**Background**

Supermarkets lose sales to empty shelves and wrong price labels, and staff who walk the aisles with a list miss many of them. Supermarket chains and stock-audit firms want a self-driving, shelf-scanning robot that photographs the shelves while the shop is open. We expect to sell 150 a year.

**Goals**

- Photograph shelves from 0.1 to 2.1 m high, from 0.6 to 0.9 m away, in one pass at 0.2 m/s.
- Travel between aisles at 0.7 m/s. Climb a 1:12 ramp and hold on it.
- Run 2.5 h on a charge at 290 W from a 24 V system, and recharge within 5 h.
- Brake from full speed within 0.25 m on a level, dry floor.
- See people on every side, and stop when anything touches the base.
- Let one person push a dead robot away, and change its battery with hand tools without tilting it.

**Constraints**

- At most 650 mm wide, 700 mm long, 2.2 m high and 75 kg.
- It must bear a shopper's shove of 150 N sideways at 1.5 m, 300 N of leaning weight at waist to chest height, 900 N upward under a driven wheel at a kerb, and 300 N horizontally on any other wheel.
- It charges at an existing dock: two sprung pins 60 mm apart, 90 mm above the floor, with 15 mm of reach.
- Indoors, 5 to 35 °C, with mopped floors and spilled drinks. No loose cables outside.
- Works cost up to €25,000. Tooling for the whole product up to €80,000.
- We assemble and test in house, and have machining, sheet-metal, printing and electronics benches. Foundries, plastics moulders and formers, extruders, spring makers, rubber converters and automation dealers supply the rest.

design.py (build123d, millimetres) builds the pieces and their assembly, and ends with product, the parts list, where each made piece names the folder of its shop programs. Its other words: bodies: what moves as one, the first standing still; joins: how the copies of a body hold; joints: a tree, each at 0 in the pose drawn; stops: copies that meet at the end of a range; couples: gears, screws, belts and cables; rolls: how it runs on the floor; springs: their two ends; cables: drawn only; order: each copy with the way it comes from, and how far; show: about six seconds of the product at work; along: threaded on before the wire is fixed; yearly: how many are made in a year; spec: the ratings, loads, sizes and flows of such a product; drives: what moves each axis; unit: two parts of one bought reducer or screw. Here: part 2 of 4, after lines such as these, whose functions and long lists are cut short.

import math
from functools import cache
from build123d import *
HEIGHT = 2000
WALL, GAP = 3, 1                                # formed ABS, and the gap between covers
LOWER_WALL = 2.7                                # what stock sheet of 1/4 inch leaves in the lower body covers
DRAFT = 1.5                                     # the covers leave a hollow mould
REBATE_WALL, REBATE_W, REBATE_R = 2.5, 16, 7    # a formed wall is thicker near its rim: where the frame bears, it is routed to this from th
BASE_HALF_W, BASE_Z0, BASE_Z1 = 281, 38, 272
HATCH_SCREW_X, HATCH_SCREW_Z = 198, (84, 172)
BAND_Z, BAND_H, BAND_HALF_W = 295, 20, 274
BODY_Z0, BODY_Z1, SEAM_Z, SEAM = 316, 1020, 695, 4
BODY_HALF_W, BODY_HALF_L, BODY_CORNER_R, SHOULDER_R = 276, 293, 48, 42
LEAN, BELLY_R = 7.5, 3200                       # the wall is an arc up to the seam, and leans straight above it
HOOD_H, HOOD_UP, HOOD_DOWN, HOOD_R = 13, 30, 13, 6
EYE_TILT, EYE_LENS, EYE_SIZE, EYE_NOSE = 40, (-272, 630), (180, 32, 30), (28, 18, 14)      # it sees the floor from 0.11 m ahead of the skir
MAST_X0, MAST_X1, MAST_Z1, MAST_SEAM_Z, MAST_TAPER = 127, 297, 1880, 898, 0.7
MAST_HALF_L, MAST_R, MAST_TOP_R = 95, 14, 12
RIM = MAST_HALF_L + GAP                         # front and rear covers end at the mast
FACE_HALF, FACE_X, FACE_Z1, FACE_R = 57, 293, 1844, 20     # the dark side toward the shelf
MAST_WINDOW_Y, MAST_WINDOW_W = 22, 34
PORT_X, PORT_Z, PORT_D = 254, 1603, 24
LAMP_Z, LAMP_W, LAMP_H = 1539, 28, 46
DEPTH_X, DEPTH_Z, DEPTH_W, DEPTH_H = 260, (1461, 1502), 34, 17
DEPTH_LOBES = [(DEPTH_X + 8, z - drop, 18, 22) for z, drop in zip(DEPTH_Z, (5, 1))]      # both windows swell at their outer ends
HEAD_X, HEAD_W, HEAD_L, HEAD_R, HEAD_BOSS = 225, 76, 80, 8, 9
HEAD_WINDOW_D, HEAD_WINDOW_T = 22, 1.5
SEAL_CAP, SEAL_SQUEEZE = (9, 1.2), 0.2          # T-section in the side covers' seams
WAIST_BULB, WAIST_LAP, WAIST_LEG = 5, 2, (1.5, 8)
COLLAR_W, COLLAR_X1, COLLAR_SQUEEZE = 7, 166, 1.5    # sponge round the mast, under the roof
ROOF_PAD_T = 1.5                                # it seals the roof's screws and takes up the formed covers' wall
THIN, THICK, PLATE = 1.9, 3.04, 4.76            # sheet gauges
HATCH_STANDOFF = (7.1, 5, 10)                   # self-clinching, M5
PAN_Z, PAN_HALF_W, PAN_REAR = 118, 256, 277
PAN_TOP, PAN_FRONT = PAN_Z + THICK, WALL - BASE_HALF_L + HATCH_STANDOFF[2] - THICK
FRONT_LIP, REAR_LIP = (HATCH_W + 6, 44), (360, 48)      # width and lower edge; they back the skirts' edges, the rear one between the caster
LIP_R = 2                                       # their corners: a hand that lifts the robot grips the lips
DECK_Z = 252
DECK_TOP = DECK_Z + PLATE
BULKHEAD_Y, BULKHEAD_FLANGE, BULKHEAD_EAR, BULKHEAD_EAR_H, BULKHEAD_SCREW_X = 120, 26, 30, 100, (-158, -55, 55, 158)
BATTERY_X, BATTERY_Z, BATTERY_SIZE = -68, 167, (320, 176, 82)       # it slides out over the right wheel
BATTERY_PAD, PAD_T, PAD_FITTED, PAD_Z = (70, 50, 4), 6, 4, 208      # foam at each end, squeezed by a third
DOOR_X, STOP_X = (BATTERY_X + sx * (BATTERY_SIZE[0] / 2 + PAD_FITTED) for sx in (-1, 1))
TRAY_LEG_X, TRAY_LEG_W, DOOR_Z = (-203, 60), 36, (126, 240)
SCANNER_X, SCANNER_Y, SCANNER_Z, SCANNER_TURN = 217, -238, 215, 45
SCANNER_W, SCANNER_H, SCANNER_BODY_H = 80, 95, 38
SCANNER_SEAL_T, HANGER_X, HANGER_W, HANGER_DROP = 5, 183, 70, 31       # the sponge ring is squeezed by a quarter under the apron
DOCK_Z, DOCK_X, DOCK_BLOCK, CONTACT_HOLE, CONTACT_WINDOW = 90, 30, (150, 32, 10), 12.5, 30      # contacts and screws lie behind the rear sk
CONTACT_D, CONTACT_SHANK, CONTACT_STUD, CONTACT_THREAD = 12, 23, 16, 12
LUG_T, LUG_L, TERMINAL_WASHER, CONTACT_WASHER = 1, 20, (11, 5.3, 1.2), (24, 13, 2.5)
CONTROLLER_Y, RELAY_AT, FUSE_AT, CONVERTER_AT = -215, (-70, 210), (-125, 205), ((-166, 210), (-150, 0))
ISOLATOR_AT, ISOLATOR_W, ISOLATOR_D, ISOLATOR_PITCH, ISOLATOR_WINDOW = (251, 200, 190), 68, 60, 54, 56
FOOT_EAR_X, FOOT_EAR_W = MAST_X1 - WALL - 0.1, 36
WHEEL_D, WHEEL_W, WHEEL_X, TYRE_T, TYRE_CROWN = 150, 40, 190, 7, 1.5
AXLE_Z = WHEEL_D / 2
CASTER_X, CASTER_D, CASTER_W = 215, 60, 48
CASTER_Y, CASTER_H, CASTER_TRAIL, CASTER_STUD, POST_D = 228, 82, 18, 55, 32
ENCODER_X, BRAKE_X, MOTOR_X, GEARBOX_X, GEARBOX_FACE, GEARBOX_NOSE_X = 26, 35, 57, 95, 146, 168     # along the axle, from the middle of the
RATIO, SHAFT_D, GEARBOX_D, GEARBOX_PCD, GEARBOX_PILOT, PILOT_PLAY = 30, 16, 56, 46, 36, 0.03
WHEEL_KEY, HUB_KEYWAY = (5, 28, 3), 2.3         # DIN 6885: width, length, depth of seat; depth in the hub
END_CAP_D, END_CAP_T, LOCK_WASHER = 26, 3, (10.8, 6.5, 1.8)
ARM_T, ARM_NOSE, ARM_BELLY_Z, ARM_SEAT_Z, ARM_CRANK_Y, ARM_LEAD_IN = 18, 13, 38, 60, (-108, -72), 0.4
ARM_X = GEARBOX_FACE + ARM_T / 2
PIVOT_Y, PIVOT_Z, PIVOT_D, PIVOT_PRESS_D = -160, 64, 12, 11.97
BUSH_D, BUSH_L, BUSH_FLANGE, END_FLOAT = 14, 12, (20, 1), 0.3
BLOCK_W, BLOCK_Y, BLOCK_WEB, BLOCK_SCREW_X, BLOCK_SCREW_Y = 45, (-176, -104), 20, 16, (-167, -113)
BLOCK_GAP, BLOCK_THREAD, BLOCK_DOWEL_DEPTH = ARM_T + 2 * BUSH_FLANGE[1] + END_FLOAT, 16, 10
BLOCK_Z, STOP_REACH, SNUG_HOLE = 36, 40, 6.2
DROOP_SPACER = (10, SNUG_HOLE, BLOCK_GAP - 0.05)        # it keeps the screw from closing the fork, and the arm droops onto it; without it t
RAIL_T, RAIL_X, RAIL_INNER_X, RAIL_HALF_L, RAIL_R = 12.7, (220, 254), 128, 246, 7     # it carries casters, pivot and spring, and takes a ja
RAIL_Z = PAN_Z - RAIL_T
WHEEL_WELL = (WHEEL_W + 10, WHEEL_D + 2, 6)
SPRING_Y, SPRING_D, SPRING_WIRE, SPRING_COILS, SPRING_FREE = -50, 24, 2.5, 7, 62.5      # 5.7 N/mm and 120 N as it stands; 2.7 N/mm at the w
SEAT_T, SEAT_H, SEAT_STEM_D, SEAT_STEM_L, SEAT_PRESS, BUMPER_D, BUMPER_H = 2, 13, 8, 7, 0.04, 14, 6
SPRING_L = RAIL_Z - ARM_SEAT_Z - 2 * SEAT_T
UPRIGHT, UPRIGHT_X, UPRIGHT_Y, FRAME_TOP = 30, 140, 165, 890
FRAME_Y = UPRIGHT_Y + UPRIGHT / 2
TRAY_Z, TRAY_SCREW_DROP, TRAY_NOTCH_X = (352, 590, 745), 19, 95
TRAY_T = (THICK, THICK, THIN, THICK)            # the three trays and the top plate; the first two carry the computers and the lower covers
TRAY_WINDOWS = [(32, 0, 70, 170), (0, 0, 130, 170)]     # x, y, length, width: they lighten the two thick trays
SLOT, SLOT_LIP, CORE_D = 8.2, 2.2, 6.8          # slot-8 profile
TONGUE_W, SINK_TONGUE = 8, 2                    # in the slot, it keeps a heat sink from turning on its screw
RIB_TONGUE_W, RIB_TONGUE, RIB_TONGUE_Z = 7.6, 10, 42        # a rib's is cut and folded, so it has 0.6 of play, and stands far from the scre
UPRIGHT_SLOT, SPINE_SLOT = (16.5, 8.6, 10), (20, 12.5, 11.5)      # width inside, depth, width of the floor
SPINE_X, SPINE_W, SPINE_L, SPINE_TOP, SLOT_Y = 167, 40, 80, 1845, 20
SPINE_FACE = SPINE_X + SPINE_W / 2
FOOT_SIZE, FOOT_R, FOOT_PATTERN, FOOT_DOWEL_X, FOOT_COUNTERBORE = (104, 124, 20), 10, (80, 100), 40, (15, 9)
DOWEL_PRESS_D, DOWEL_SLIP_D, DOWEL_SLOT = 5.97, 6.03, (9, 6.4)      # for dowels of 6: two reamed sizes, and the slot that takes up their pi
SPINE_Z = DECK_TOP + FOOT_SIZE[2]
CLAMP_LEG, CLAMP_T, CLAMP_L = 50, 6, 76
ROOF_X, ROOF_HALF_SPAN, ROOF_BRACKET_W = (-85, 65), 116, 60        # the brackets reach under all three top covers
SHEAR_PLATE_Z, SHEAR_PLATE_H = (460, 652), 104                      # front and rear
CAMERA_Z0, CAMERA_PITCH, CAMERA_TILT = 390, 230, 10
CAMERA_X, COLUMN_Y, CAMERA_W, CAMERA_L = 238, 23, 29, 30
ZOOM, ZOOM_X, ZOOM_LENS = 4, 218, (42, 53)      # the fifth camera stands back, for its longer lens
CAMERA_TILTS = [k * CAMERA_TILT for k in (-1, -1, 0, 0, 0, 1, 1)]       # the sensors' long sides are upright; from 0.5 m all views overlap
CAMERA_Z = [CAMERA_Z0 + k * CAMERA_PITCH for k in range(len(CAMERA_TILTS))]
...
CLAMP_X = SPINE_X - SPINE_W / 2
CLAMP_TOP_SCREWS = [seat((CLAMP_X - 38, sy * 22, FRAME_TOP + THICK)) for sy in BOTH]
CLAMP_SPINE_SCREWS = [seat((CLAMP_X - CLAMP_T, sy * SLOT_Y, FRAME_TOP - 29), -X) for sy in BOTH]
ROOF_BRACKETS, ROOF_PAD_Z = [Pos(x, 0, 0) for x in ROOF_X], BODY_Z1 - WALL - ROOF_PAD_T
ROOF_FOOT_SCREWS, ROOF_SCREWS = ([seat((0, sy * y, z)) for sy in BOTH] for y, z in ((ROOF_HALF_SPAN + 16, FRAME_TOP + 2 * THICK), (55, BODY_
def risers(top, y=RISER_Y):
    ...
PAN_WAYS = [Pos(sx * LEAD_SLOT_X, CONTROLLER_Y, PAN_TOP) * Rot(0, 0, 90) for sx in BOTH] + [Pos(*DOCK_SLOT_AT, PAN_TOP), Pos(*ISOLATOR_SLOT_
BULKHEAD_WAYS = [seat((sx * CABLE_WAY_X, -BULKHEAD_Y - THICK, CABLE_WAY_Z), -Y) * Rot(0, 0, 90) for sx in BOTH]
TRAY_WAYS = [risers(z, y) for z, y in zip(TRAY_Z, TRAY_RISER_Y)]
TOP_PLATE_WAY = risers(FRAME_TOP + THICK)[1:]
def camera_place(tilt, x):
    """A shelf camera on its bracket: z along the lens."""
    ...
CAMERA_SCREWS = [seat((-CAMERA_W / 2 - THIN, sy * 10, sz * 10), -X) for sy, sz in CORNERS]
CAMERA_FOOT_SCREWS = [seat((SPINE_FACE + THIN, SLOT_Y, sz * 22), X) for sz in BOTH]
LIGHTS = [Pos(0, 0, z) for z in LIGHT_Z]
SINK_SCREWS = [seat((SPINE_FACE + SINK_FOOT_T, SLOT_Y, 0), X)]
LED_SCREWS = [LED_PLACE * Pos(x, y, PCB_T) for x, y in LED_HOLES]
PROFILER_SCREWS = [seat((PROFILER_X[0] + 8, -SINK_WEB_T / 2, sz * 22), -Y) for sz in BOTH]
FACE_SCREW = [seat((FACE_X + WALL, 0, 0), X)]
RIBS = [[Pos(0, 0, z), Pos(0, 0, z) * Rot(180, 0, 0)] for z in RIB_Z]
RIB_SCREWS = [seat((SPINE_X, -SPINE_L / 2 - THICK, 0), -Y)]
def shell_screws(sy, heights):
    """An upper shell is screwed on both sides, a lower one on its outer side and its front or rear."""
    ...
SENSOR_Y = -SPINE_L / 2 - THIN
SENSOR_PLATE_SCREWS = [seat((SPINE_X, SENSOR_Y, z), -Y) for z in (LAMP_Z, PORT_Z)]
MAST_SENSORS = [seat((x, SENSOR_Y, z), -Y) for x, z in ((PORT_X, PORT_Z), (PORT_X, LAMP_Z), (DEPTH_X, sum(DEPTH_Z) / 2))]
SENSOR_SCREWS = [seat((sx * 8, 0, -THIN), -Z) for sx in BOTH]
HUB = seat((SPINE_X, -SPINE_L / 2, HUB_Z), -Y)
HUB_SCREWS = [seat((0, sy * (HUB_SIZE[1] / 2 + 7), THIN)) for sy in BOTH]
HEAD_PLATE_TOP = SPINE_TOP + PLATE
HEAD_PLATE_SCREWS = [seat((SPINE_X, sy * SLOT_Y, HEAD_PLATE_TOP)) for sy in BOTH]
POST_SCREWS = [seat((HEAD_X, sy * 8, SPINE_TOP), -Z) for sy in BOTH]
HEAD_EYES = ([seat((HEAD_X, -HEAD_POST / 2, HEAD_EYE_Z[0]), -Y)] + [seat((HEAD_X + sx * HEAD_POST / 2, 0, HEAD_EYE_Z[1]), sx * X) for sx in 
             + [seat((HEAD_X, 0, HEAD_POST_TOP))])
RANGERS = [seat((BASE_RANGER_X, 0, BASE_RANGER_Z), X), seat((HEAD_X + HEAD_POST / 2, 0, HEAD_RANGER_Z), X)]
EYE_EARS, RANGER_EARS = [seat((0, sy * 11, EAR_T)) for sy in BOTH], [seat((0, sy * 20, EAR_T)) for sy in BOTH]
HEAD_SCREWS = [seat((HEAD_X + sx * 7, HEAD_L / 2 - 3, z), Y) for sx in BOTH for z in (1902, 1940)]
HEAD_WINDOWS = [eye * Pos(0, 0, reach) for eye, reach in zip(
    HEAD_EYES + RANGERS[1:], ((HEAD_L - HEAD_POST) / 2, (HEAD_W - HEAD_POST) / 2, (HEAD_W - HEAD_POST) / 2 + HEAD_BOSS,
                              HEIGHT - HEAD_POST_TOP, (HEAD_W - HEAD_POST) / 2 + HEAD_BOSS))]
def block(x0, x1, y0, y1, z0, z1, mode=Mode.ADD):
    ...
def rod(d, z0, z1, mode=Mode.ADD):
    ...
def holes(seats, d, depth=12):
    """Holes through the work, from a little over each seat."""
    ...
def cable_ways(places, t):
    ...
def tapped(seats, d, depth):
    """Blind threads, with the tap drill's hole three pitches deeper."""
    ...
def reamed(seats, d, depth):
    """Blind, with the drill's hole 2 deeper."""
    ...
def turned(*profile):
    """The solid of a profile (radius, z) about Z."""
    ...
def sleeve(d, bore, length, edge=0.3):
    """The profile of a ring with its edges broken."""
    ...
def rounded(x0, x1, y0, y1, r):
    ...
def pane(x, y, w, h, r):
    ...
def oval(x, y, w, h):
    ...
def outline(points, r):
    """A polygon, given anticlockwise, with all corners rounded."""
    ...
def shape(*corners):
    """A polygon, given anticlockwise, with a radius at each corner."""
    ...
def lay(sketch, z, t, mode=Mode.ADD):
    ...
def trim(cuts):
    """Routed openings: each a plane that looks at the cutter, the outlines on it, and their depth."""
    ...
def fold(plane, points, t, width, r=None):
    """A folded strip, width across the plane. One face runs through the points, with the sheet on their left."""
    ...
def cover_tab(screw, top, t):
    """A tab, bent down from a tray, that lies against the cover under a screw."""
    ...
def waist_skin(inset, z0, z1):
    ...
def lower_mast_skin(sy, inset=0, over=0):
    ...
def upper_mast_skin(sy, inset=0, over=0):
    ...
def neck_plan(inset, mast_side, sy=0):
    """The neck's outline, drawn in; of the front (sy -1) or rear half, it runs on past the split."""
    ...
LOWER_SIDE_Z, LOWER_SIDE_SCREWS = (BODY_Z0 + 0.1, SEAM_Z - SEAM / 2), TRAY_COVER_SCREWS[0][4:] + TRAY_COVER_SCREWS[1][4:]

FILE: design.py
def lower_side(proud, t, width):
    """A strip up the lower body's side, its outer face so far proud of the skin."""
    a, b = (math.degrees(math.asin((z - BELLY_Z) / BELLY_R)) for z in LOWER_SIDE_Z)
    with BuildSketch() as section:
        with BuildLine():
            outer, inner = (CenterArc((BELLY_R - BODY_HALF_W, BELLY_Z), BELLY_R + proud - depth, 180 - b, b - a) for depth in (0, t))
            Line(outer @ 0, inner @ 0)
            Line(outer @ 1, inner @ 1)
        make_face()
    extrude(Plane.XZ * section.sketch, amount=width / 2, both=True)


def upper_side(proud, t, width, x1=MAST_X0 - COLLAR_W / 2):
    """The same up the upper body's side and over the roof to x1."""
    z0, z1, half = SEAM_Z + SEAM / 2, BODY_Z1 + proud, BODY_HALF_W + proud / cos(LEAN)
    fold(Plane.XZ, [(x1, z1), (drawn_in(z1) - half, z1), (drawn_in(z0) - half, z0)], t, width, SHOULDER_R + proud - t)


def make_lower_side_cover():
    with BuildPart() as part:
        lower_side(0, WALL, 2 * MAST_HALF_L)
        holes(LOWER_SIDE_SCREWS, COVER_HOLE[4], 5)
    return part.part


def make_upper_side_cover():
    with BuildPart() as part:
        upper_side(0, WALL, 2 * MAST_HALF_L, MAST_X0 + 9)
        lay(rounded(MAST_X0, MAST_X1, -RIM, RIM, MAST_R + 2), BODY_Z1 - 10, 20, Mode.SUBTRACT)
        holes(TRAY_COVER_SCREWS[2][4:] + TRAY_COVER_SCREWS[3][4:] + within(ROOF_BRACKETS, ROOF_SCREWS), COVER_HOLE[4], 5)
    return part.part


def seam_seal(strip):
    """Its web is squeezed between two covers' edges, and its cap laps over both."""
    w, t = SEAL_CAP
    with BuildPart() as part:
        strip(t - SEAL_SQUEEZE, t, w)
        strip(0, WALL, GAP + SEAL_SQUEEZE)
    return part.part


def make_roof_seal():
    return seam_seal(upper_side)


def make_side_seal():
    return seam_seal(lower_side)


def make_waist_seal():
    """It sits on a lower cover's edge, and the upper cover presses it down."""
    (t, leg), z = WAIST_LEG, SEAM_Z - SEAM / 2
    with BuildPart() as part:
        add(waist_skin(LOWER_WALL - WAIST_LAP, z, z + WAIST_BULB))
        add(waist_skin(LOWER_WALL, z - leg, z))
        add(waist_skin(LOWER_WALL + t, z - leg, z + WAIST_BULB), mode=Mode.SUBTRACT)
    return part.part


def make_side_waist_seal():
    t, leg = WAIST_LEG
    with BuildPart() as part:
        block(-MAST_HALF_L, MAST_HALF_L, -SEAM / 2, WAIST_BULB - SEAM / 2, WAIST_LAP - WALL, -WALL - t)
        block(-MAST_HALF_L, MAST_HALF_L, -SEAM / 2 - leg, 0, -WALL, -WALL - t)
    return part.part


def make_mast_collar():
    x, inner, outer = mast_wall(-1, -1, BODY_Z1).origin.X + COLLAR_SQUEEZE, MAST_HALF_L - COLLAR_SQUEEZE, MAST_HALF_L + COLLAR_W
    half = [(MAST_X0 - COLLAR_W, -outer, MAST_R), (COLLAR_X1, -outer, 3), (COLLAR_X1, -inner, 3), (x + inner * tan(DRAFT), -inner, MAST_R - COLLAR_SQUEEZE)]
    with BuildPart() as part:
        lay(shape(*half, (x, 0, 100), *[(x, -y, r) for x, y, r in half[::-1]]), 0, PAD_T)
    return part.part


def make_roof_pad():
    with BuildPart() as part:
        lay(pane(0, 0, ROOF_BRACKET_W, 2 * (ROOF_HALF_SPAN - 6), 3), 0, ROOF_PAD_T)
        holes([seat((0, s.position.Y, ROOF_PAD_T)) for s in ROOF_SCREWS], 4)
    return part.part


def lower_shell(sy):
    with BuildPart() as part:
        add(lower_mast_skin(sy))
        add(lower_mast_skin(sy, WALL, 2), mode=Mode.SUBTRACT)
        holes(shell_screws(sy, RIB_Z[:2]), COVER_HOLE[4], 5)
    return part.part


def make_lower_front_shell():
    return lower_shell(-1)


def make_lower_rear_shell():
    return lower_shell(1)


def mast_ports(grow=0):
    return ([oval(PORT_X, PORT_Z, PORT_D + 2 * grow, PORT_D + 2 * grow), oval(PORT_X, LAMP_Z, LAMP_W + 2 * grow, LAMP_H + 2 * grow)]
            + [pane(DEPTH_X, z, DEPTH_W + 2 * grow, DEPTH_H + 2 * grow, 6 + grow) for z in DEPTH_Z] + [oval(x, z, w + 2 * grow, h + 2 * grow) for x, z, w, h in DEPTH_LOBES])


def upper_shell_cuts(sy):
    edge = (face((MAST_X1 + 1, 0, 0), X), [rounded(-sy * 25, sy * (FACE_HALF + GAP), MAST_SEAM_Z - 25, FACE_Z1 + GAP, FACE_R + GAP)], 7)
    ports = (face((0, -MAST_HALF_L - HOOD_H, 0), -Y), mast_ports(), HOOD_H + 7)
    notch = (face((HEAD_X, 0, MAST_Z1 - 2), -sy * Y), [pane(0, 0, HEAD_W - 10, 12, 4)], HEAD_L / 2 - 6)     # way for the head's post
    return [edge, ports, notch] if sy < 0 else [edge, notch]


def upper_shell(sy):
    with BuildPart() as part:
        add(upper_mast_skin(sy))
        add(upper_mast_skin(sy, WALL, 2), mode=Mode.SUBTRACT)
        trim(upper_shell_cuts(sy))
        holes(shell_screws(sy, RIB_Z[2:]), COVER_HOLE[4], 5)
    return part.part


def make_upper_front_shell():
    return upper_shell(-1)


def make_upper_rear_shell():
    return upper_shell(1)


def make_mast_face():
    with BuildPart() as part:
        with BuildSketch(face((FACE_X, 0, 0), X)) as sketch:
            Polygon((-FACE_HALF, BAND_Z + GAP), (FACE_HALF, BAND_Z + GAP), (FACE_HALF, FACE_Z1), (-FACE_HALF, FACE_Z1), align=None)
            fillet(sketch.vertices().group_by(Axis.Y)[-1], FACE_R)
            for z, tilt in zip(CAMERA_Z, CAMERA_TILTS):     # ports
                add(oval(COLUMN_Y, z + (FACE_X - CAMERA_X) * tan(tilt), 30, 56), mode=Mode.SUBTRACT)
            for k in PROFILER_SINKS:
                add(pane(COLUMN_Y, LIGHT_Z[k], 30, PROFILER_SIZE[1] + 14, 8), mode=Mode.SUBTRACT)
            for z in LIGHT_Z:
                add(pane(-COLUMN_Y, z, 26, SINK_L - 10, 8), mode=Mode.SUBTRACT)
                add(oval(0, z, CLEAR[4], 7), mode=Mode.SUBTRACT)       # slots: the face grows more with heat than the spine
        extrude(amount=WALL)
    return part.part


def make_mast_window():
    with BuildPart() as part:
        lay(pane(0, 0, MAST_WINDOW_W, CAMERA_Z[-1] - CAMERA_Z0 + 100, 3), 0, WALL)
    return part.part


def make_lamp_lens():
    with BuildPart() as part:
        lay(oval(0, 0, LAMP_W - 12, LAMP_H - 12), 0, HEAD_WINDOW_T)
    return part.part


def make_head():
    w, l = HEAD_W / 2, HEAD_L / 2
    with BuildPart() as part:
        lay(pane(HEAD_X, 0, HEAD_W, HEAD_L, HEAD_R), MAST_Z1 + 0.5, HEIGHT - MAST_Z1 - 0.5)
        chamfer(part.faces().sort_by(Axis.Z)[-1].edges(), 2)
        with Locations(HEAD_WINDOWS[2], HEAD_WINDOWS[4]):
            Cone(14 + HEAD_BOSS + 1, 14, HEAD_BOSS, align=DOWN)
        lay(pane(HEAD_X, 0, 2 * (w - WALL), 2 * (l - WALL), HEAD_R - WALL), MAST_Z1, HEIGHT - MAST_Z1 - WALL, Mode.SUBTRACT)
        block(HEAD_X - 13, HEAD_X + 13, HEAD_POST / 2, l - 1, MAST_Z1 + 10, HEIGHT - 1)     # the pad that is screwed to the post
        holes(HEAD_WINDOWS, HEAD_WINDOW_D + 0.4, HEAD_WINDOW_T)
        for window in HEAD_WINDOWS:
            holes([window], HEAD_WINDOW_D - 6, WALL + 1 + HEAD_BOSS * (window.position.X > HEAD_X + w))
        holes(HEAD_SCREWS, CLEAR[4], l)
        holes(sunk(HEAD_SCREWS, -3), 8.5, 3)
    return part.part


def make_head_window():
    with BuildPart() as part:
        rod(HEAD_WINDOW_D, 0, HEAD_WINDOW_T)
    return part.part


# ================================================================ chassis
# thread -> where the screws enter the pan, which has clinch nuts behind
PAN_NUTS = {3: within(RANGERS[:1], sunk(RANGER_EARS, EAR_T)), 4: sunk(UNIT_SCREWS, EAR_T),
            5: sunk(FOOT_COVER_SCREWS, MAST_X1 - FOOT_EAR_X)
            + sunk(within(HATCH_BRACKETS, HATCH_BRACKET_SCREWS) + ISOLATOR_FOOT_SCREWS, THICK) + sunk(within([DOCK], DOCK_SCREWS), DOCK_BLOCK[2])}


def pan_windows():
    """The wheel wells, and the openings under battery tray and controller."""
    return [pane(sx * (WHEEL_X + 2), 0, *WHEEL_WELL) for sx in BOTH] + [pane(0, 0, 260, 186, 20), pane(0, CONTROLLER_Y, 100, 80, 15)]


def make_pan():
    w, front = PAN_HALF_W, PAN_FRONT
    with BuildPart() as part:
        lay(outline([(-w, -250), (-w + 30, front + 14), (w - 30, front + 14), (w, -250), (w, 240), (w - 24, PAN_REAR - 14), (-w + 24, PAN_REAR - 14), (-w, 240)], 8), PAN_Z, THICK)
        fold(Plane.YZ, [(front + 20, PAN_TOP), (front, PAN_TOP), (front, FRONT_LIP[1])], THICK, FRONT_LIP[0])
        fold(Plane.YZ, [(PAN_REAR, REAR_LIP[1]), (PAN_REAR, PAN_TOP), (PAN_REAR - 20, PAN_TOP)], THICK, REAR_LIP[0])
        fillet(part.edges().filter_by(Axis.Y).sort_by(Axis.Z)[:4], LIP_R)
        for sy in BOTH:     # ears for the mast's foot cover
            fold(Plane.XZ.offset(sy * SIDE_SCREW_Y), [(w - 20, PAN_Z), (FOOT_EAR_X, PAN_Z), (FOOT_EAR_X, SIDE_SCREW_Z[1] + 12)], THICK, FOOT_EAR_W)
        fold(Plane.XZ, [(w - 20, PAN_Z), (BASE_RANGER_X, PAN_Z), (BASE_RANGER_X, BASE_RANGER_Z + 30)], THICK, 30)
        for sketch in pan_windows():
            lay(sketch, PAN_Z, THICK, Mode.SUBTRACT)
        cable_ways(PAN_WAYS, THICK)
        holes(within(SIDES, BULKHEAD_LOW) + within(ARMS, BLOCK_SCREWS), CLEAR[6])
        holes(BATTERY_TRAY_SCREWS, CLEAR[5])
        holes(CASTER_NUTS, CLEAR[10])
        holes(sunk(POWER_POSTS, -THICK), CLINCH_HOLE[3])
        holes(sunk(within([DOCK], CONTACTS), DOCK_BLOCK[2]), CONTACT_WINDOW, 5)
        holes([BRAKE_RELEASE], PANEL_HOLE, 5)
        holes(sunk(HATCH_STANDOFFS, -THICK), HATCH_STANDOFF[0], THICK + 0.5)
        for d, seats in PAN_NUTS.items():
            holes(seats, CLINCH_HOLE[d], THICK + 0.5)
    return part.part


def make_bulkhead():
    y, ends = -BULKHEAD_Y, [REBATE_WALL / cos(DRAFT) - BASE_HALF_W + (v - RIM) * tan(DRAFT) for v in (BULKHEAD_Y, BULKHEAD_Y + BULKHEAD_EAR)]
    with BuildPart() as part:
        fold(Plane.YZ, [(y - BULKHEAD_FLANGE, PAN_TOP), (y, PAN_TOP), (y, DECK_Z), (y - BULKHEAD_FLANGE, DECK_Z)], THICK, 2 * PAN_HALF_W - 12)
        fold(Plane.XY.offset((PAN_TOP + DECK_Z) / 2), [(-ends[1], y - BULKHEAD_EAR), (-ends[0], y), (ends[0], y), (ends[1], y - BULKHEAD_EAR)], THICK, BULKHEAD_EAR_H)
        holes([seat((x, y - THICK, (PAN_TOP + DECK_Z) / 2), -Y) for x in (-170, -85, 0, 85)], 60)
        cable_ways(BULKHEAD_WAYS, THICK)
        holes(BULKHEAD_LOW + BULKHEAD_HIGH, CLINCH_HOLE[6])
        holes(SKIRT_SCREWS + HANGER_SCREWS, CLINCH_HOLE[5], 7)
    return part.part


def make_deck():
    with BuildPart() as part:
        lay(neck_plan(3, 3), DECK_Z, PLATE)
        for sketch in (pane(-48, 0, 256, 220, 25), oval(SPINE_X + FOOT_DOWEL_X, 0, *DOWEL_SLOT)):
            lay(sketch, DECK_Z, PLATE, Mode.SUBTRACT)
        cable_ways(risers(DECK_TOP), PLATE)
        holes(within(SIDES, BULKHEAD_HIGH), CLEAR[6])
        holes(UPRIGHT_LOW, CLEAR[8])
        holes(sunk(within([FOOT], FOOT_SCREWS), FOOT_SIZE[2]), CLINCH_HOLE[8])
        holes(within([FOOT], behind(FOOT_DOWELS[:1], 0)), DOWEL_SLIP_D)
        holes(NECK_SCREWS, 4)
    return part.part


def make_hatch_bracket():
    with BuildPart() as part:
        fold(Plane.YZ, [(0, HATCH_SCREW_Z[1] - PAN_TOP + 12), (0, 0), (51, 0)], THICK, 28)
        holes(HATCH_BRACKET_SCREWS, CLEAR[5])
        holes([HATCH_BRACKET_NUT], CLINCH_HOLE[5])
    return part.part


def make_battery_tray():
    """A bridge on four legs, with guides along the battery, a stop behind it and a lip for the door."""
    half, under = BATTERY_SIZE[1] / 2, BATTERY_Z - THICK
    leg, guide = half + 3, half + 1 + THICK
    with BuildPart() as part:
        fold(Plane.XZ, [(STOP_X, PAD_Z + 28), (STOP_X, BATTERY_Z), (DOOR_X, BATTERY_Z), (DOOR_X, DOOR_Z[0])], THICK, 2 * half - 14)
        for x in TRAY_LEG_X:
            fold(Plane.YZ.offset(x), [(-leg - 26, PAN_TOP), (-leg, PAN_TOP), (-leg, under), (leg, under), (leg, PAN_TOP), (leg + 26, PAN_TOP)], THICK, TRAY_LEG_W)
        fold(Plane.YZ.offset(sum(TRAY_LEG_X) / 2), [(-guide, BATTERY_Z + 26), (-guide, under), (guide, under), (guide, BATTERY_Z + 26)], THICK, TRAY_LEG_X[1] - TRAY_LEG_X[0] - 60)
        lay(pane(-WHEEL_X, 0, WHEEL_WELL[0], WHEEL_D / 2, WHEEL_WELL[2]), under, THICK, Mode.SUBTRACT)      # the wheel rises into it
        holes(BATTERY_TRAY_SCREWS + DOOR_SCREWS, CLINCH_HOLE[5], 7)
    return part.part


def make_battery_door():
    """Presses the battery against its stop, and carries the side cover."""
    x, leg, end = WALL + THICK - BASE_HALF_W, 42, SIDE_SCREW_Y + 16
    with BuildPart() as part:
        fold(Plane.XY.offset(sum(DOOR_Z) / 2), [(x, -end), (x, -leg), (DOOR_X, -leg), (DOOR_X, leg), (x, leg), (x, end)], THICK, DOOR_Z[1] - DOOR_Z[0])
        holes(DOOR_SCREWS, CLEAR[5])
        holes(BASE_SIDE_SCREWS, CLINCH_HOLE[5], 7)
    return part.part


def make_battery_pad():
    with BuildPart() as part:
        lay(pane(0, 0, *BATTERY_PAD), 0, PAD_T)
    return part.part


def make_scanner_plate():
    web, tip, (x0, x1) = -BULKHEAD_Y - THICK, SCANNER_W * cos(SCANNER_TURN), (HANGER_X + sx * HANGER_W / 2 for sx in BOTH)
    with BuildPart() as part:
        lay(outline([(x0, web - 20), (x0, SCANNER_Y - tip + SCANNER_X - x0), (SCANNER_X, SCANNER_Y - tip), (SCANNER_X + tip, SCANNER_Y),
                     (x1, SCANNER_Y + tip + SCANNER_X - x1), (x1, web - 20)], 6), SCANNER_Z - THICK, THICK)
        fold(Plane.YZ.offset(HANGER_X), [(web, SCANNER_Z - HANGER_DROP), (web, SCANNER_Z), (web - 30, SCANNER_Z)], THICK, HANGER_W)
        holes(within([SCANNER], SCANNER_SCREWS), CLEAR[4])
        holes(HANGER_SCREWS, CLEAR[5])
    return part.part


def make_isolator_bracket():
    (x, y, z), w = ISOLATOR_AT, ISOLATOR_W + 10
    with BuildPart() as part:
        fold(Plane.XZ.offset(17 - y), [(x - 61, PAN_TOP), (x, PAN_TOP), (x, z - w / 2 + 10)], THICK, w - 34)
        extrude(Plane(ISOLATOR) * pane(0, 0, w, w, 6), amount=-THICK)
        holes([ISOLATOR], ISOLATOR_D + 1)
        holes(within([ISOLATOR], ISOLATOR_SCREWS), CLINCH_HOLE[4])
        holes(ISOLATOR_FOOT_SCREWS, CLEAR[5])
    return part.part


def make_dock_block():
    with BuildPart() as part:
        Box(*DOCK_BLOCK, align=UP)
        holes(DOCK_SCREWS, CLEAR[5], DOCK_BLOCK[2])
        holes(CONTACTS, CONTACT_HOLE, DOCK_BLOCK[2])
    return part.part


CONTACT_PROFILE = [(0, -CONTACT_SHANK), (CONTACT_D / 2 - 1, -CONTACT_SHANK), (CONTACT_D / 2, 1 - CONTACT_SHANK), (CONTACT_D / 2, 0), (13, 0), (13, 6), (12, 7), (0, 7)]

def make_dock_contact():
    """A nut holds it in the block; the lug is screwed to the end of its shank, metal on metal."""
    with BuildPart() as part:
        add(turned(*CONTACT_PROFILE))
        tapped([seat((0, 0, -CONTACT_SHANK), -Z)], 5, CONTACT_THREAD)
    return part.part


# ================================================================ suspension
def rail_outline():
    (inner, outer), end, pad = RAIL_X, RAIL_HALF_L, CASTER_X - POST_D / 2 - 2
    well, tongue, tip = -WHEEL_WELL[1] / 2 - 4, ARM_X + SPRING_D / 2, SPRING_Y + SPRING_D / 2 + 2
    with BuildSketch() as sketch:
        add(outline([(outer, -end), (outer, end), (pad, end), (pad, CASTER_Y - 20), (inner, CASTER_Y - 48), (inner, well), (tongue, well), (tongue, tip),
                     (ARM_X - 14, tip), (RAIL_INNER_X, BLOCK_Y[1]), (RAIL_INNER_X, BLOCK_Y[0] - 4), (pad, -end)], RAIL_R))
        add(rounded(inner - 34, inner, BLOCK_Y[0] - 10, well - 16, RAIL_R), mode=Mode.SUBTRACT)
    return sketch.sketch


def in_rail(seats):
    return [seat((s.position.X, s.position.Y, RAIL_T / 2)) for s in seats if s.position.X > RAIL_INNER_X]


# diameter, whether it is reamed, places
RAIL_HOLES = [(CLEAR[10], False, in_rail(CASTERS)), (CLEAR[6], False, in_rail(within(SIDES, BULKHEAD_LOW) + within(ARMS, BLOCK_SCREWS))),
              (DOWEL_SLIP_D, True, in_rail(within(ARMS, BLOCK_DOWELS[:1]))), (SNUG_HOLE, False, in_rail(within(ARMS, BLOCK_DOWELS[1:]))),
              (SEAT_STEM_D, True, in_rail(within(ARMS, SPRING_SEATS[1:])))]


def make_side_rail():
    with BuildPart() as part:
        lay(rail_outline(), -RAIL_T / 2, RAIL_T)
        for d, _, seats in RAIL_HOLES:
            holes(seats, d, RAIL_T)
    return part.part


def make_pivot_block():
    with BuildPart() as part:
        block(-BLOCK_W / 2, BLOCK_W / 2, *BLOCK_Y, BLOCK_Z, RAIL_Z)
        block(-BLOCK_GAP / 2, BLOCK_GAP / 2, *BLOCK_Y, BLOCK_Z, RAIL_Z - BLOCK_WEB, Mode.SUBTRACT)
        holes(sunk([PIVOT], -BLOCK_W / 2), BUSH_D, BLOCK_W)
        holes(sunk([DROOP_STOP], -BLOCK_W / 2), SNUG_HOLE, BLOCK_W)
        tapped(sunk(BLOCK_SCREWS, PAN_TOP - RAIL_Z), 6, BLOCK_THREAD)
        reamed(BLOCK_DOWELS, DOWEL_PRESS_D, BLOCK_DOWEL_DEPTH)
    return part.part


def arm_outline():
    r, nose, (crank, neck), low, high = GEARBOX_D / 2, PIVOT_Y - ARM_NOSE, ARM_CRANK_Y, PIVOT_Z - ARM_NOSE, PIVOT_Z + ARM_NOSE
    return shape((nose, low, 12), (crank, low, 20), (neck, ARM_BELLY_Z, 20), (-r, ARM_BELLY_Z, 20), (r, AXLE_Z - r, 20), (r, AXLE_Z + r, 20), (-r, AXLE_Z + r, 20),
                 (-r, ARM_SEAT_Z, 8), (neck, ARM_SEAT_Z, 20), (crank, high, 20), (nose, high, 12))


ARM_HOLES = within([AXLE * Pos(0, 0, -ARM_X)], GEARBOX_SCREWS)


def make_swing_arm():
    """The gearbox's nose is a spigot in it, so the wheel is square to the pivot without setting."""
    with BuildPart() as part:
        extrude(Plane.YZ * arm_outline(), amount=ARM_T / 2, both=True)
        for place, d in ((AXLE, GEARBOX_PILOT), (PIVOT, PIVOT_PRESS_D)):
            r, t, c = d / 2, ARM_T / 2, ARM_LEAD_IN
            add(place * turned((0, -t), (r + c, -t), (r, c - t), (r, t - c), (r + c, t), (0, t)), mode=Mode.SUBTRACT)
        holes(ARM_HOLES, CLEAR[5], ARM_T)
        reamed(SPRING_SEATS[:1], SEAT_STEM_D, SEAT_STEM_L + 1)
    return part.part


STEM_R, SPRING_PILOT_R = (SEAT_STEM_D + SEAT_PRESS) / 2, SPRING_D / 2 - SPRING_WIRE - 0.2
SEAT_PROFILE = [(0, -SEAT_STEM_L), (STEM_R - 0.5, -SEAT_STEM_L), (STEM_R, 0.5 - SEAT_STEM_L), (STEM_R, 0), (SPRING_D / 2, 0), (SPRING_D / 2, SEAT_T),
                (SPRING_PILOT_R, SEAT_T), (SPRING_PILOT_R, SEAT_T + SPRING_WIRE), (BUMPER_D / 2, SEAT_T + SEAT_H), (0, SEAT_T + SEAT_H)]


def make_spring_seat():
    return turned(*SEAT_PROFILE)


def make_wheel_spring():
    return tube(SPRING_D, SPRING_D - 2 * SPRING_WIRE, SPRING_L)


END_CAP, CASTER_POST = (END_CAP_D, CLEAR[6], END_CAP_T), (POST_D, 10.5, RAIL_Z - CASTER_H, 0.5)


def spacer(d, bore, *sizes):
    return turned((bore / 2, 0), *sleeve(d, bore, *sizes)[1:5], (bore / 2, sizes[0]))


def make_end_cap():
    return spacer(*END_CAP)


def make_droop_spacer():
    return spacer(*DROOP_SPACER)


def make_caster_post():
    return spacer(*CASTER_POST)


# ================================================================ body frame
def t_slot(inside, depth, floor):
    """A slot in a face at y = 0, with the metal toward -y."""
    slope = (inside - floor) / 2
    half = [(SLOT / 2, -SLOT_LIP), (inside / 2, -SLOT_LIP), (inside / 2, slope - depth), (floor / 2, -depth)]
    with BuildSketch() as sketch:
        Polygon((-SLOT / 2, 1), *[(-x, y) for x, y in half], *half[::-1], (SLOT / 2, 1), align=None)
    return sketch.sketch


def upright_section():
    with BuildSketch() as sketch:
        RectangleRounded(UPRIGHT, UPRIGHT, 2)
        with Locations(*[Rot(0, 0, 90 * k) * Pos(0, UPRIGHT / 2) for k in range(4)]):
            add(t_slot(*UPRIGHT_SLOT), mode=Mode.SUBTRACT)
        Circle(CORE_D / 2, mode=Mode.SUBTRACT)
        with GridLocations(UPRIGHT - 7, UPRIGHT - 7, 2, 2):
            RectangleRounded(3.6, 3.6, 0.8, mode=Mode.SUBTRACT)
    return sketch.sketch


def spine_section():
    w, l = SPINE_W / 2, SPINE_L / 2
    with BuildSketch() as sketch:
        RectangleRounded(SPINE_W, SPINE_L, 3)
        with Locations(*within(SIDES, [Pos(0, l)] + [Pos(w, sy * SLOT_Y) * Rot(0, 0, -90) for sy in BOTH])):
            add(t_slot(*SPINE_SLOT), mode=Mode.SUBTRACT)
        half = [(4, -13.5), (11, -8), (w - 2, -8), (w - 2, 8), (11, 8), (4, 13.5)]
        Polygon(*half, *[(-x, -y) for x, y in half], align=None, mode=Mode.SUBTRACT)
        with Locations((0, -SLOT_Y), (0, SLOT_Y)):
            Circle(CORE_D / 2, mode=Mode.SUBTRACT)
        with GridLocations(SPINE_W - 10, SPINE_L - 10, 2, 2):
            RectangleRounded(6.4, 6.4, 1.2, mode=Mode.SUBTRACT)
    return sketch.sketch


def core_taps(length, ys):
    return [seat((0, y, z), way) for y in ys for z, way in ((0, -Z), (length, Z))]


UPRIGHT_L, SPINE_LENGTH, CORE_THREAD = FRAME_TOP - DECK_TOP, SPINE_TOP - SPINE_Z, 24


# Whatever is screwed to a profile has its own M5 thread through the slot's floor and the core, which fixes its height.
UPRIGHT_TAP_DEPTH, SPINE_TAP_DEPTH = UPRIGHT - UPRIGHT_SLOT[1], SPINE_W - SPINE_SLOT[1]
UPRIGHT_TAPS = [seat((0, UPRIGHT / 2, z - DECK_TOP), Y) for z in sorted({round(s.position.Z) for s in sum(TRAY_SCREWS, DUCT_SCREWS + within(SHEAR_PLATES, SHEAR_PLATE_SCREWS))})]
SPINE_TAPS = within([Pos(-SPINE_X, 0, -SPINE_Z)],
                    sunk(within([Pos(0, 0, z) for z in CAMERA_Z], CAMERA_FOOT_SCREWS) + SENSOR_PLATE_SCREWS + within([HUB], HUB_SCREWS), THIN)
                    + sunk(within(sum(RIBS, []), RIB_SCREWS), THICK) + sunk(within(LIGHTS, SINK_SCREWS), SINK_FOOT_T) + sunk(CLAMP_SPINE_SCREWS, CLAMP_T))


def make_upright():
    with BuildPart() as part:
        lay(upright_section(), 0, UPRIGHT_L)
        holes(core_taps(UPRIGHT_L, [0]), 8, CORE_THREAD)
        holes(UPRIGHT_TAPS, 5, UPRIGHT_TAP_DEPTH + 1)
    return part.part


def make_spine():
    with BuildPart() as part:
        lay(spine_section(), 0, SPINE_LENGTH)
        holes(core_taps(SPINE_LENGTH, (-SLOT_Y, SLOT_Y)), 8, CORE_THREAD)
        holes(SPINE_TAPS, 5, SPINE_TAP_DEPTH + 1)
    return part.part


def tray_blank(top, t, screws, notch_x):
    """A tray's plate, its notch for the mast, and a tab for each cover screw."""
    w, l, m = BODY_HALF_W - drawn_in(top) - 18, UPRIGHT_Y - UPRIGHT / 2 - 2, MAST_HALF_L + 6
    lay(outline([(-w, -l), (w, -l), (w, -m), (notch_x, -m), (notch_x, m), (w, m), (w, l), (-w, l)], 4), top - t, t)
    for screw in screws:
        cover_tab(screw, top, t)


def tray(k):
    top, t, inner = TRAY_Z[k], TRAY_T[k], UPRIGHT_X - UPRIGHT / 2 - 2
    with BuildPart() as part:
        tray_blank(top, t, TRAY_COVER_SCREWS[k], TRAY_NOTCH_X)
        for side in SIDES:      # front and rear flanges, with ears that lie on the uprights
            fold(Plane(side * Plane.YZ.location), [(FRAME_Y + t, top - 31), (FRAME_Y + t, top), (UPRIGHT_Y - 30, top)], t, 2 * inner)
        for sy in BOTH:
            block(-UPRIGHT_X - UPRIGHT / 2, UPRIGHT_X + UPRIGHT / 2, sy * FRAME_Y, sy * (FRAME_Y + t), top - 31, top - 10)
        cable_ways(TRAY_WAYS[k], t)
        holes(TRAY_SCREWS[k], CLEAR[5])
        holes(TRAY_COVER_SCREWS[k], CLINCH_HOLE[4], 7)
        if k < 2:
            holes(CASE_SCREWS[0] if k == 0 else CASE_SCREWS[1] + CASE_SCREWS[2], CLEAR[4])
            for (x, y, l, w, _), z in UNITS:    # air for the cases' undersides
                if z == top:
                    lay(pane(x, y, l - 50, w - 50, 15), top - t, t, Mode.SUBTRACT)
            lay(pane(*TRAY_WINDOWS[k], 15), top - t, t, Mode.SUBTRACT)
        else:
            for sy in BOTH:
                lay(pane(-70, sy * 90, 220, 60, 15), top - t, t, Mode.SUBTRACT)
            holes(sunk(TRIGGER_POSTS, -t), CLINCH_HOLE[3])
            holes(CONVERTER_SCREWS, CLINCH_HOLE[4])
        if k > 0:
            holes(BRACKET_SCREWS[k - 1], CLINCH_HOLE[4])
    return part.part


def make_lower_tray():
    return tray(0)


def make_middle_tray():
    return tray(1)


def make_upper_tray():
    return tray(2)


def make_top_plate():
    with BuildPart() as part:
        tray_blank(FRAME_TOP + THICK, THICK, TRAY_COVER_SCREWS[3], MAST_X0 - 6)
        for sy in BOTH:
            lay(rounded(-UPRIGHT_X - UPRIGHT / 2, UPRIGHT_X + UPRIGHT / 2, sy * (UPRIGHT_Y - 30), sy * FRAME_Y, 4), FRAME_TOP, THICK)
        cable_ways(TOP_PLATE_WAY, THICK)
        lay(pane(-45, 0, 230, 150, 25), FRAME_TOP, THICK, Mode.SUBTRACT)
        holes(TRAY_COVER_SCREWS[3] + within(ROOF_BRACKETS, ROOF_FOOT_SCREWS), CLINCH_HOLE[4], 7)
        holes(UPRIGHT_HIGH, CLEAR[8])
        holes(CLAMP_TOP_SCREWS, CLEAR[6])
    return part.part


def make_shear_plate():
    with BuildPart() as part:
        lay(pane(0, 0, 2 * UPRIGHT_X + UPRIGHT, SHEAR_PLATE_H, 6), 0, THIN)
        holes([seat((x, 0, THIN)) for x in (-85, 0, 85)], 60)
        holes(SHEAR_PLATE_SCREWS, CLEAR[5])
    return part.part


def make_roof_bracket():
    y, foot, top = ROOF_HALF_SPAN, FRAME_TOP + THICK, ROOF_PAD_Z - THICK
    with BuildPart() as part:
        fold(Plane.YZ, [(-y - 26, foot), (-y, foot), (-y, top), (y, top), (y, foot), (y + 26, foot)], THICK, ROOF_BRACKET_W)
        holes(ROOF_FOOT_SCREWS, CLEAR[4])
        holes(ROOF_SCREWS, CLINCH_HOLE[4])
    return part.part


CLAMP = Pos(CLAMP_X, 0, FRAME_TOP) * Rot(0, 180, 0)
CLAMP_TAPS, CLAMP_HOLES = within([CLAMP.inverse()], sunk(CLAMP_TOP_SCREWS, THICK)), within([CLAMP.inverse()], CLAMP_SPINE_SCREWS)


def make_mast_clamp():
    with BuildPart() as part:
        block(0, CLAMP_LEG, -CLAMP_L / 2, CLAMP_L / 2, 0, CLAMP_T)
        block(0, CLAMP_T, -CLAMP_L / 2, CLAMP_L / 2, 0, CLAMP_LEG)
        holes(CLAMP_TAPS, 6)
        holes(CLAMP_HOLES, CLEAR[5])
    return part.part


def make_eye_bracket():
    at = EYE.position
    with BuildPart() as part:
        fold(Plane.YZ, [(at.Y - 14 * sin(EYE_TILT), at.Z + 14 * cos(EYE_TILT)), (at.Y + (at.Z - TRAY_Z[1]) * tan(EYE_TILT), TRAY_Z[1]), (14 - UPRIGHT_Y, TRAY_Z[1])], THIN, 72)
        holes(BRACKET_SCREWS[0][:2] + within([EYE], EYE_SCREWS), CLEAR[4])
    return part.part


def make_panel_bracket():
    at = LIGHT_PANEL.position
    with BuildPart() as part:
        fold(Plane.YZ, [(at.Y + 50 * sin(LEAN), at.Z + 50 * cos(LEAN)), (at.Y - (at.Z - TRAY_Z[2]) * tan(LEAN), TRAY_Z[2]), (14 - UPRIGHT_Y, TRAY_Z[2])], THIN, 96)
        for sx in BOTH:
            block(sx * 36, sx * 50, -FRAME_Y - 6, 0, TRAY_Z[2] - 1, TRAY_Z[2] + 3, Mode.SUBTRACT)
        holes(BRACKET_SCREWS[1] + within([LIGHT_PANEL], LIGHT_PANEL_SCREWS), CLEAR[4])
    return part.part


def make_fan_duct():
    w, ear = UPRIGHT_X - 18, UPRIGHT_X + UPRIGHT / 2
    with BuildPart() as part:
        fold(Plane.XY.offset(FAN_Z), [(-ear, FRAME_Y), (THIN - w, FRAME_Y), (THIN - w, FAN_Y - THIN), (w - THIN, FAN_Y - THIN), (w - THIN, FRAME_Y), (ear, FRAME_Y)], THIN, 96)
        holes(DUCT_SCREWS, CLEAR[5])
        grille = [oval(0, v, round(2 * math.sqrt(38 ** 2 - v ** 2)), 8) for v in range(-30, 31, 10)]
        trim([(Plane(fan).offset(1), grille, THIN + 2) for fan in FANS])
        holes(sunk(within(FANS, FAN_SCREWS), FAN_T + GUARD_T), CLINCH_HOLE[4], 3)
        holes(within([SPEAKER], SPEAKER_SCREWS), CLEAR[3])
        holes([SPEAKER], 24)
    return part.part


# ================================================================ mast
def make_mast_foot():
    with BuildPart() as part:
        lay(pane(0, 0, *FOOT_SIZE[:2], FOOT_R), 0, FOOT_SIZE[2])
        holes(FOOT_SCREWS + SPINE_SCREWS, CLEAR[8], FOOT_SIZE[2])
        holes(sunk(SPINE_SCREWS, -FOOT_COUNTERBORE[1]), *FOOT_COUNTERBORE)
        holes(FOOT_DOWELS, DOWEL_PRESS_D, FOOT_SIZE[2])
    return part.part


def camera_bracket(tilt, x=CAMERA_X):
    y = COLUMN_Y - CAMERA_W / 2 - THIN
    with BuildPart() as part:
        fold(Plane.XY, [(SPINE_FACE, SLOT_Y + 12), (SPINE_FACE, y), (x + 16, y)], THIN, 62)
        chamfer(part.edges().filter_by(Axis.Y).group_by(Axis.X)[-1], 11)
        holes(CAMERA_FOOT_SCREWS, CLEAR[5])
        holes(within([camera_place(tilt, x)], CAMERA_SCREWS), CLEAR[3])
    return part.part


def make_level_camera_bracket():
    return camera_bracket(0)


def make_zoom_camera_bracket():
    return camera_bracket(0, ZOOM_X)


def make_up_camera_bracket():
    return camera_bracket(CAMERA_TILT)


def make_down_camera_bracket():
    return camera_bracket(-CAMERA_TILT)


def sink_section():
    """Foot, tongue, web, fins and the shelf for the LED board; the web runs on to the face as a baffle between lights and cameras."""
    with BuildSketch() as sketch:
        for x0, x1, y0, y1 in [(SPINE_FACE, SPINE_FACE + SINK_FOOT_T, -8, SLOT_Y + 9), (SPINE_FACE - SINK_TONGUE, SPINE_FACE, SLOT_Y - TONGUE_W / 2, SLOT_Y + TONGUE_W / 2),
                               (SPINE_FACE, FACE_X, -SINK_WEB_T / 2, SINK_WEB_T / 2), (LED_X - 2, FACE_X, -4.5, 4.5), (LED_X - SINK_SHELF_T, LED_X, -COLUMN_Y - 15, 0),
                               *[(x, x + 1.5, -28, 0) for x in range(204, 265, 18)]]:
            Polygon((x0, y0), (x1, y0), (x1, y1), (x0, y1), align=None)
    return sketch.sketch


def make_heat_sink():
    with BuildPart() as part:
        lay(sink_section(), -SINK_L / 2, SINK_L)
        holes(SINK_SCREWS, CLEAR[5], SINK_FOOT_T + SINK_TONGUE)
        holes(sunk(LED_SCREWS, PCB_T), 3, 5)
        holes(PROFILER_SCREWS, CLEAR[3], SINK_WEB_T)
        tapped(sunk(FACE_SCREW, WALL), 4, FACE_THREAD)
    return part.part


def rib(z):
    """The rib that carries a mast shell at height z. A lower one ends in a foot, from which its shell slides off sideways."""
    def corner(sx, y):
        return mast_wall(sx, -1, z + RIB_H / 2).origin.X - sx * ((WALL + RIB_PLAY) / cos(DRAFT) + y * tan(DRAFT)), -y
    leg, foot = SPINE_X - SPINE_W / 2, WALL + RIB_PLAY - MAST_HALF_L
    inner = [corner(-1, SPINE_L / 2), corner(-1, RIB_REACH)] if z > MAST_SEAM_Z else [(leg, -SPINE_L / 2), (leg, foot), (RIB_FOOT_SCREW_X + 11, foot)]
    with BuildPart() as part:
        fold(Plane.XY, [corner(1, RIB_REACH), corner(1, SPINE_L / 2), *inner], THICK, RIB_H)
        fold(Plane.YZ.offset(SPINE_X), [(-SPINE_L / 2, 0), (-SPINE_L / 2, RIB_TONGUE_Z), (RIB_TONGUE - SPINE_L / 2, RIB_TONGUE_Z)], THICK, RIB_TONGUE_W)
        holes(RIB_SCREWS, CLEAR[5])
        holes(rib_nuts(z), CLINCH_HOLE[4], 4)
        if z < MAST_SEAM_Z:     # for the key
            holes([seat((s.position.X, foot, s.position.Z), -Y) for s in RIB_SCREWS], 7, 4)
    return part.part


def rib_nuts(z):
    """The clinch nuts' places on the inside of a rib's flanges."""
    screws = [face((mast_wall(sx, -1, z + RIB_H / 2).origin.X, 0, 0), (sx, -tan(DRAFT), 0)).location * Pos(-sx * RIB_SCREW_Y, 0, 0) for sx in BOTH]
    if z < MAST_SEAM_Z:
        screws[0] = seat((RIB_FOOT_SCREW_X, -MAST_HALF_L, 0), -Y)
    return behind(screws, WALL + RIB_PLAY + THICK)


def make_lower_rib():
    return rib(RIB_Z[0])


def make_middle_rib():
    return rib(RIB_Z[2])


def make_top_rib():
    return rib(RIB_Z[3])


def make_sensor_plate():
    with BuildPart() as part:
        extrude(face((0, SENSOR_Y, 0), -Y) * rounded(SPINE_X - 14, DEPTH_X + 22, DEPTH_Z[0] - 18, PORT_Z + 18, 6), amount=-THIN)
        holes(SENSOR_PLATE_SCREWS, CLEAR[5])
        holes(within(MAST_SENSORS, SENSOR_SCREWS), CLEAR[3])
    return part.part


def make_head_plate():
    with BuildPart() as part:
        lay(outline([(SPINE_X - 15, -36), (SPINE_X + 14, -36), (SPINE_FACE + 5, -17), (HEAD_X + 17, -17), (HEAD_X + 17, 17), (SPINE_FACE + 5, 17), (SPINE_X + 14, 36), (SPINE_X - 15, 36)], 5), SPINE_TOP, PLATE)
        holes(HEAD_PLATE_SCREWS, CLEAR[8])
        holes(POST_SCREWS, CLEAR[5])
    return part.part


POST_TAPS = [(5, 11, sunk(POST_SCREWS, PLATE)), (3, 6, sunk(within(HEAD_EYES, EYE_EARS) + within(RANGERS[1:], RANGER_EARS), EAR_T)),
             (4, 9, sunk(HEAD_SCREWS, (HEAD_L - HEAD_POST) / 2 - 3))]


def make_head_post():
    with BuildPart() as part:
        block(HEAD_X - HEAD_POST / 2, HEAD_X + HEAD_POST / 2, -HEAD_POST / 2, HEAD_POST / 2, HEAD_PLATE_TOP, HEAD_POST_TOP)
        for d, depth, seats in POST_TAPS:
            tapped(seats, d, depth)
    return part.part


# ================================================================ boards
def board(size, places):
    with BuildPart() as part:
        lay(pane(0, 0, *size, PCB_R), 0, PCB_T)
        holes([seat((x, y, PCB_T)) for x, y in places], 3.2)
    return part.part


def make_power_board():
    return board(POWER_BOARD, POWER_HOLES)


def make_trigger_board():
    return board(TRIGGER_BOARD, TRIGGER_HOLES)


def make_led_board():
    return board(LED_BOARD, LED_HOLES)


# ================================================================ standard parts
def socket(size, top, depth):
    with BuildSketch(Plane.XY.offset(top)) as sketch:
        RegularPolygon(size / 2, 6, major_radius=False)
    extrude(sketch.sketch, amount=-depth, mode=Mode.SUBTRACT)


def shank(d, length):
    return [(d / 2, 0), (d / 2, 0.5 - length), (d / 2 - 0.5, -length), (0, -length)]


@cache
def button_screw(d, length):
    """ISO 7380."""
    r, h, key = {3: (2.85, 1.65, 2), 4: (3.8, 2.2, 2.5), 5: (4.75, 2.75, 3), 6: (5.25, 3.3, 4)}[d]
    with BuildPart() as part:
        with BuildSketch(Plane.XZ):
            with BuildLine():
                Polyline((r, 0.15 * h), (r, 0), *shank(d, length), (0, h), (0.5 * r, h))
                RadiusArc((0.5 * r, h), (r, 0.15 * h), 1.2 * r)
            make_face()
        revolve(axis=Axis.Z)
        socket(key, h, 0.6 * h)
    return part.part


@cache
def cap_screw(d, length):
    """ISO 4762."""
    r, key = {5: (4.25, 4), 6: (5, 5), 8: (6.5, 6)}[d]
    with BuildPart() as part:
        add(turned((0, d), (r - d / 10, d), (r, 0.9 * d), (r, 0), *shank(d, length)))
        socket(key, d, 0.55 * d)
    return part.part


@cache
def nut(d, across_flats, h, collar=0):
    """A hexagon nut; the collar holds a nylon insert."""
    r = across_flats / 2
    with BuildPart() as part:
        with BuildSketch():
            RegularPolygon(r, 6, major_radius=False)
        extrude(amount=h)
        add(turned((0, 0), (r - 0.1, 0), (1.2 * r, 0.15 * r), (1.2 * r, h - 0.15 * r), (r - 0.1, h), (0, h)), mode=Mode.INTERSECT)
        if collar:
            add(turned((0, h), (0.94 * r, h), (0.8 * r, h + collar), (0, h + collar)))
        rod(d, 0, h + collar, Mode.SUBTRACT)
    return part.part


@cache
def clinch_nut(d):
    r, h = {3: (3.15, 1.5), 4: (3.95, 2), 5: (4.35, 2), 6: (5.5, 4), 8: (6.35, 5.5)}[d]
    return turned((d / 2, -0.9), (CLINCH_HOLE[d] / 2, -0.9), (CLINCH_HOLE[d] / 2, 0), (r, 0), (r, h), (d / 2, h))


@cache
def tube(d, bore, length):
    with BuildPart() as part:
        rod(d, 0, length)
        rod(bore, 0, length, Mode.SUBTRACT)
    return part.part


@cache
def dowel(d, length):
    """ISO 2338."""
    return turned((0, 0), (0.4 * d, 0), (d / 2, d / 10), (d / 2, length - d / 10), (0.4 * d, length), (0, length))


def make_pivot_bush():
    (flange, t), bore, r = BUSH_FLANGE, (PIVOT_D + UNIT_PLAY) / 2, (BUSH_D + SEAT_PRESS) / 2
    return turned((bore, t - BUSH_L), (r - 0.4, t - BUSH_L), (r, t - BUSH_L + 0.8), (r, 0), (flange / 2, 0), (flange / 2, t), (bore, t))


def make_wheel_key():
    with BuildPart() as part:
        lay(oval(0, 0, *WHEEL_KEY[:2]), 0, WHEEL_KEY[0])
    return part.part


def make_bumper():
    return turned((0, 0), (BUMPER_D / 2, 0), (BUMPER_D / 2, BUMPER_H), (0, BUMPER_H))


def make_ring_lug():
    with BuildPart() as part:
        lay(oval(LUG_L / 4, 0, LUG_L, 10), 0, LUG_T)
        with Locations((LUG_L - 5, 0, 3)):
            Cylinder(2.8, 10, rotation=(0, 90, 0))
        holes([Pos(0, 0, LUG_T)], 5.3)
    return part.part


def make_panel_nut():
    with BuildPart() as part:
        with BuildSketch():
            RegularPolygon(14, 6, major_radius=False)
            Circle(11, mode=Mode.SUBTRACT)
        extrude(amount=5)
    return part.part


# ================================================================ bought units
ROTOR_SHAFT_D, UNIT_PLAY = 8, 0.06
LEADS = {"motor": ((MOTOR_X + GEARBOX_X) / 2, 36), "brake": ((BRAKE_X + MOTOR_X) / 2, 33), "encoder": ((ENCODER_X + BRAKE_X) / 2, 25)}     # place along the axle, reach
LEVER_REACH, SHEATH_X = 55, MOTOR_X + 15        # the brake's hand release, and the abutment for its Bowden cable
RIM_R, WHEEL_X0, WHEEL_X1 = WHEEL_D / 2 - TYRE_T, WHEEL_X - WHEEL_W / 2, WHEEL_X + WHEEL_W / 2
SHAFT_TAP, SHAFT_THREAD = seat((0, 0, WHEEL_X1 - 1)), 14


def lead_plug(name, width, side=-1):
    at, reach = LEADS[name]
    block(side * reach, side * (reach - 12), -6, 6, at - width / 2, at + width / 2)


def make_gearbox_case():
    """A wheel drive: the wheel's bearings are in its nose."""
    with BuildPart() as part:
        rod(GEARBOX_D, GEARBOX_X, GEARBOX_FACE)
        rod(GEARBOX_PILOT - PILOT_PLAY, GEARBOX_FACE, GEARBOX_NOSE_X)
        chamfer(part.edges().group_by(Axis.Z)[-1], 0.8)
        rod(44, GEARBOX_X, GEARBOX_FACE - 13, Mode.SUBTRACT)
        rod(SHAFT_D + 4 + UNIT_PLAY, GEARBOX_X, GEARBOX_NOSE_X, Mode.SUBTRACT)
        holes(sunk(GEARBOX_SCREWS, ARM_T), 5, 10)
    return part.part


def make_gearbox_output():
    with BuildPart() as part:
        rod(42, GEARBOX_X + 3, GEARBOX_FACE - 13.1)
        rod(SHAFT_D + 4, GEARBOX_X + 3, WHEEL_X0)
        rod(SHAFT_D - PILOT_PLAY, WHEEL_X0, SHAFT_TAP.position.Z)
        chamfer(part.edges().group_by(Axis.Z)[-1], 0.8)
        rod(13, GEARBOX_X, GEARBOX_X + 16, Mode.SUBTRACT)
        extrude(seat((0, SHAFT_D / 2 - WHEEL_KEY[2], WHEEL_X), Y) * oval(0, 0, *WHEEL_KEY[:2]), amount=WHEEL_KEY[0], mode=Mode.SUBTRACT)
        tapped([SHAFT_TAP], 6, SHAFT_THREAD)
    return part.part


def make_motor_stator():
    with BuildPart() as part:
        add(turned(*[(r, MOTOR_X + z) for r, z in sleeve(GEARBOX_D, ROTOR_SHAFT_D + UNIT_PLAY, GEARBOX_X - MOTOR_X, 0.5)]))
        rod(35, MOTOR_X + 5, GEARBOX_X - 5, Mode.SUBTRACT)
        lead_plug("motor", 18)
    return part.part

def make_motor_rotor():
    with BuildPart() as part:
        rod(ROTOR_SHAFT_D, ENCODER_X + 3, GEARBOX_X + 2)
        rod(34, MOTOR_X + 5.1, GEARBOX_X - 5.1)
        rod(12, GEARBOX_X + 2, GEARBOX_X + 15)      # sun pinion
    return part.part


def make_brake():
    with BuildPart() as part:
        rod(54, BRAKE_X, MOTOR_X)
        rod(ROTOR_SHAFT_D + 1, BRAKE_X, MOTOR_X, Mode.SUBTRACT)
        lead_plug("brake", 8)
        block(25, LEVER_REACH + 6, -5, 5, BRAKE_X + 5, BRAKE_X + 8)
        extrude(Plane.XZ * outline([(25, MOTOR_X - 6), (33, MOTOR_X - 6), (33, SHEATH_X - 3), (LEVER_REACH + 6, SHEATH_X - 3), (LEVER_REACH + 6, SHEATH_X),
                                    (30, SHEATH_X), (30, MOTOR_X - 3), (25, MOTOR_X - 3)], 0.5), amount=6, both=True)
        with Locations((LEVER_REACH, 0, BRAKE_X + 8)):
            Cylinder(0.75, SHEATH_X - BRAKE_X - 10, align=UP)
    return part.part


def make_encoder():
    """Two separate outputs: the front one for the motor controller, the rear one for the safety relay."""
    with BuildPart() as part:
        rod(38, ENCODER_X, BRAKE_X)
        rod(ROTOR_SHAFT_D + 1, ENCODER_X + 2, BRAKE_X, Mode.SUBTRACT)
        for side in BOTH:
            lead_plug("encoder", 7, side)
    return part.part
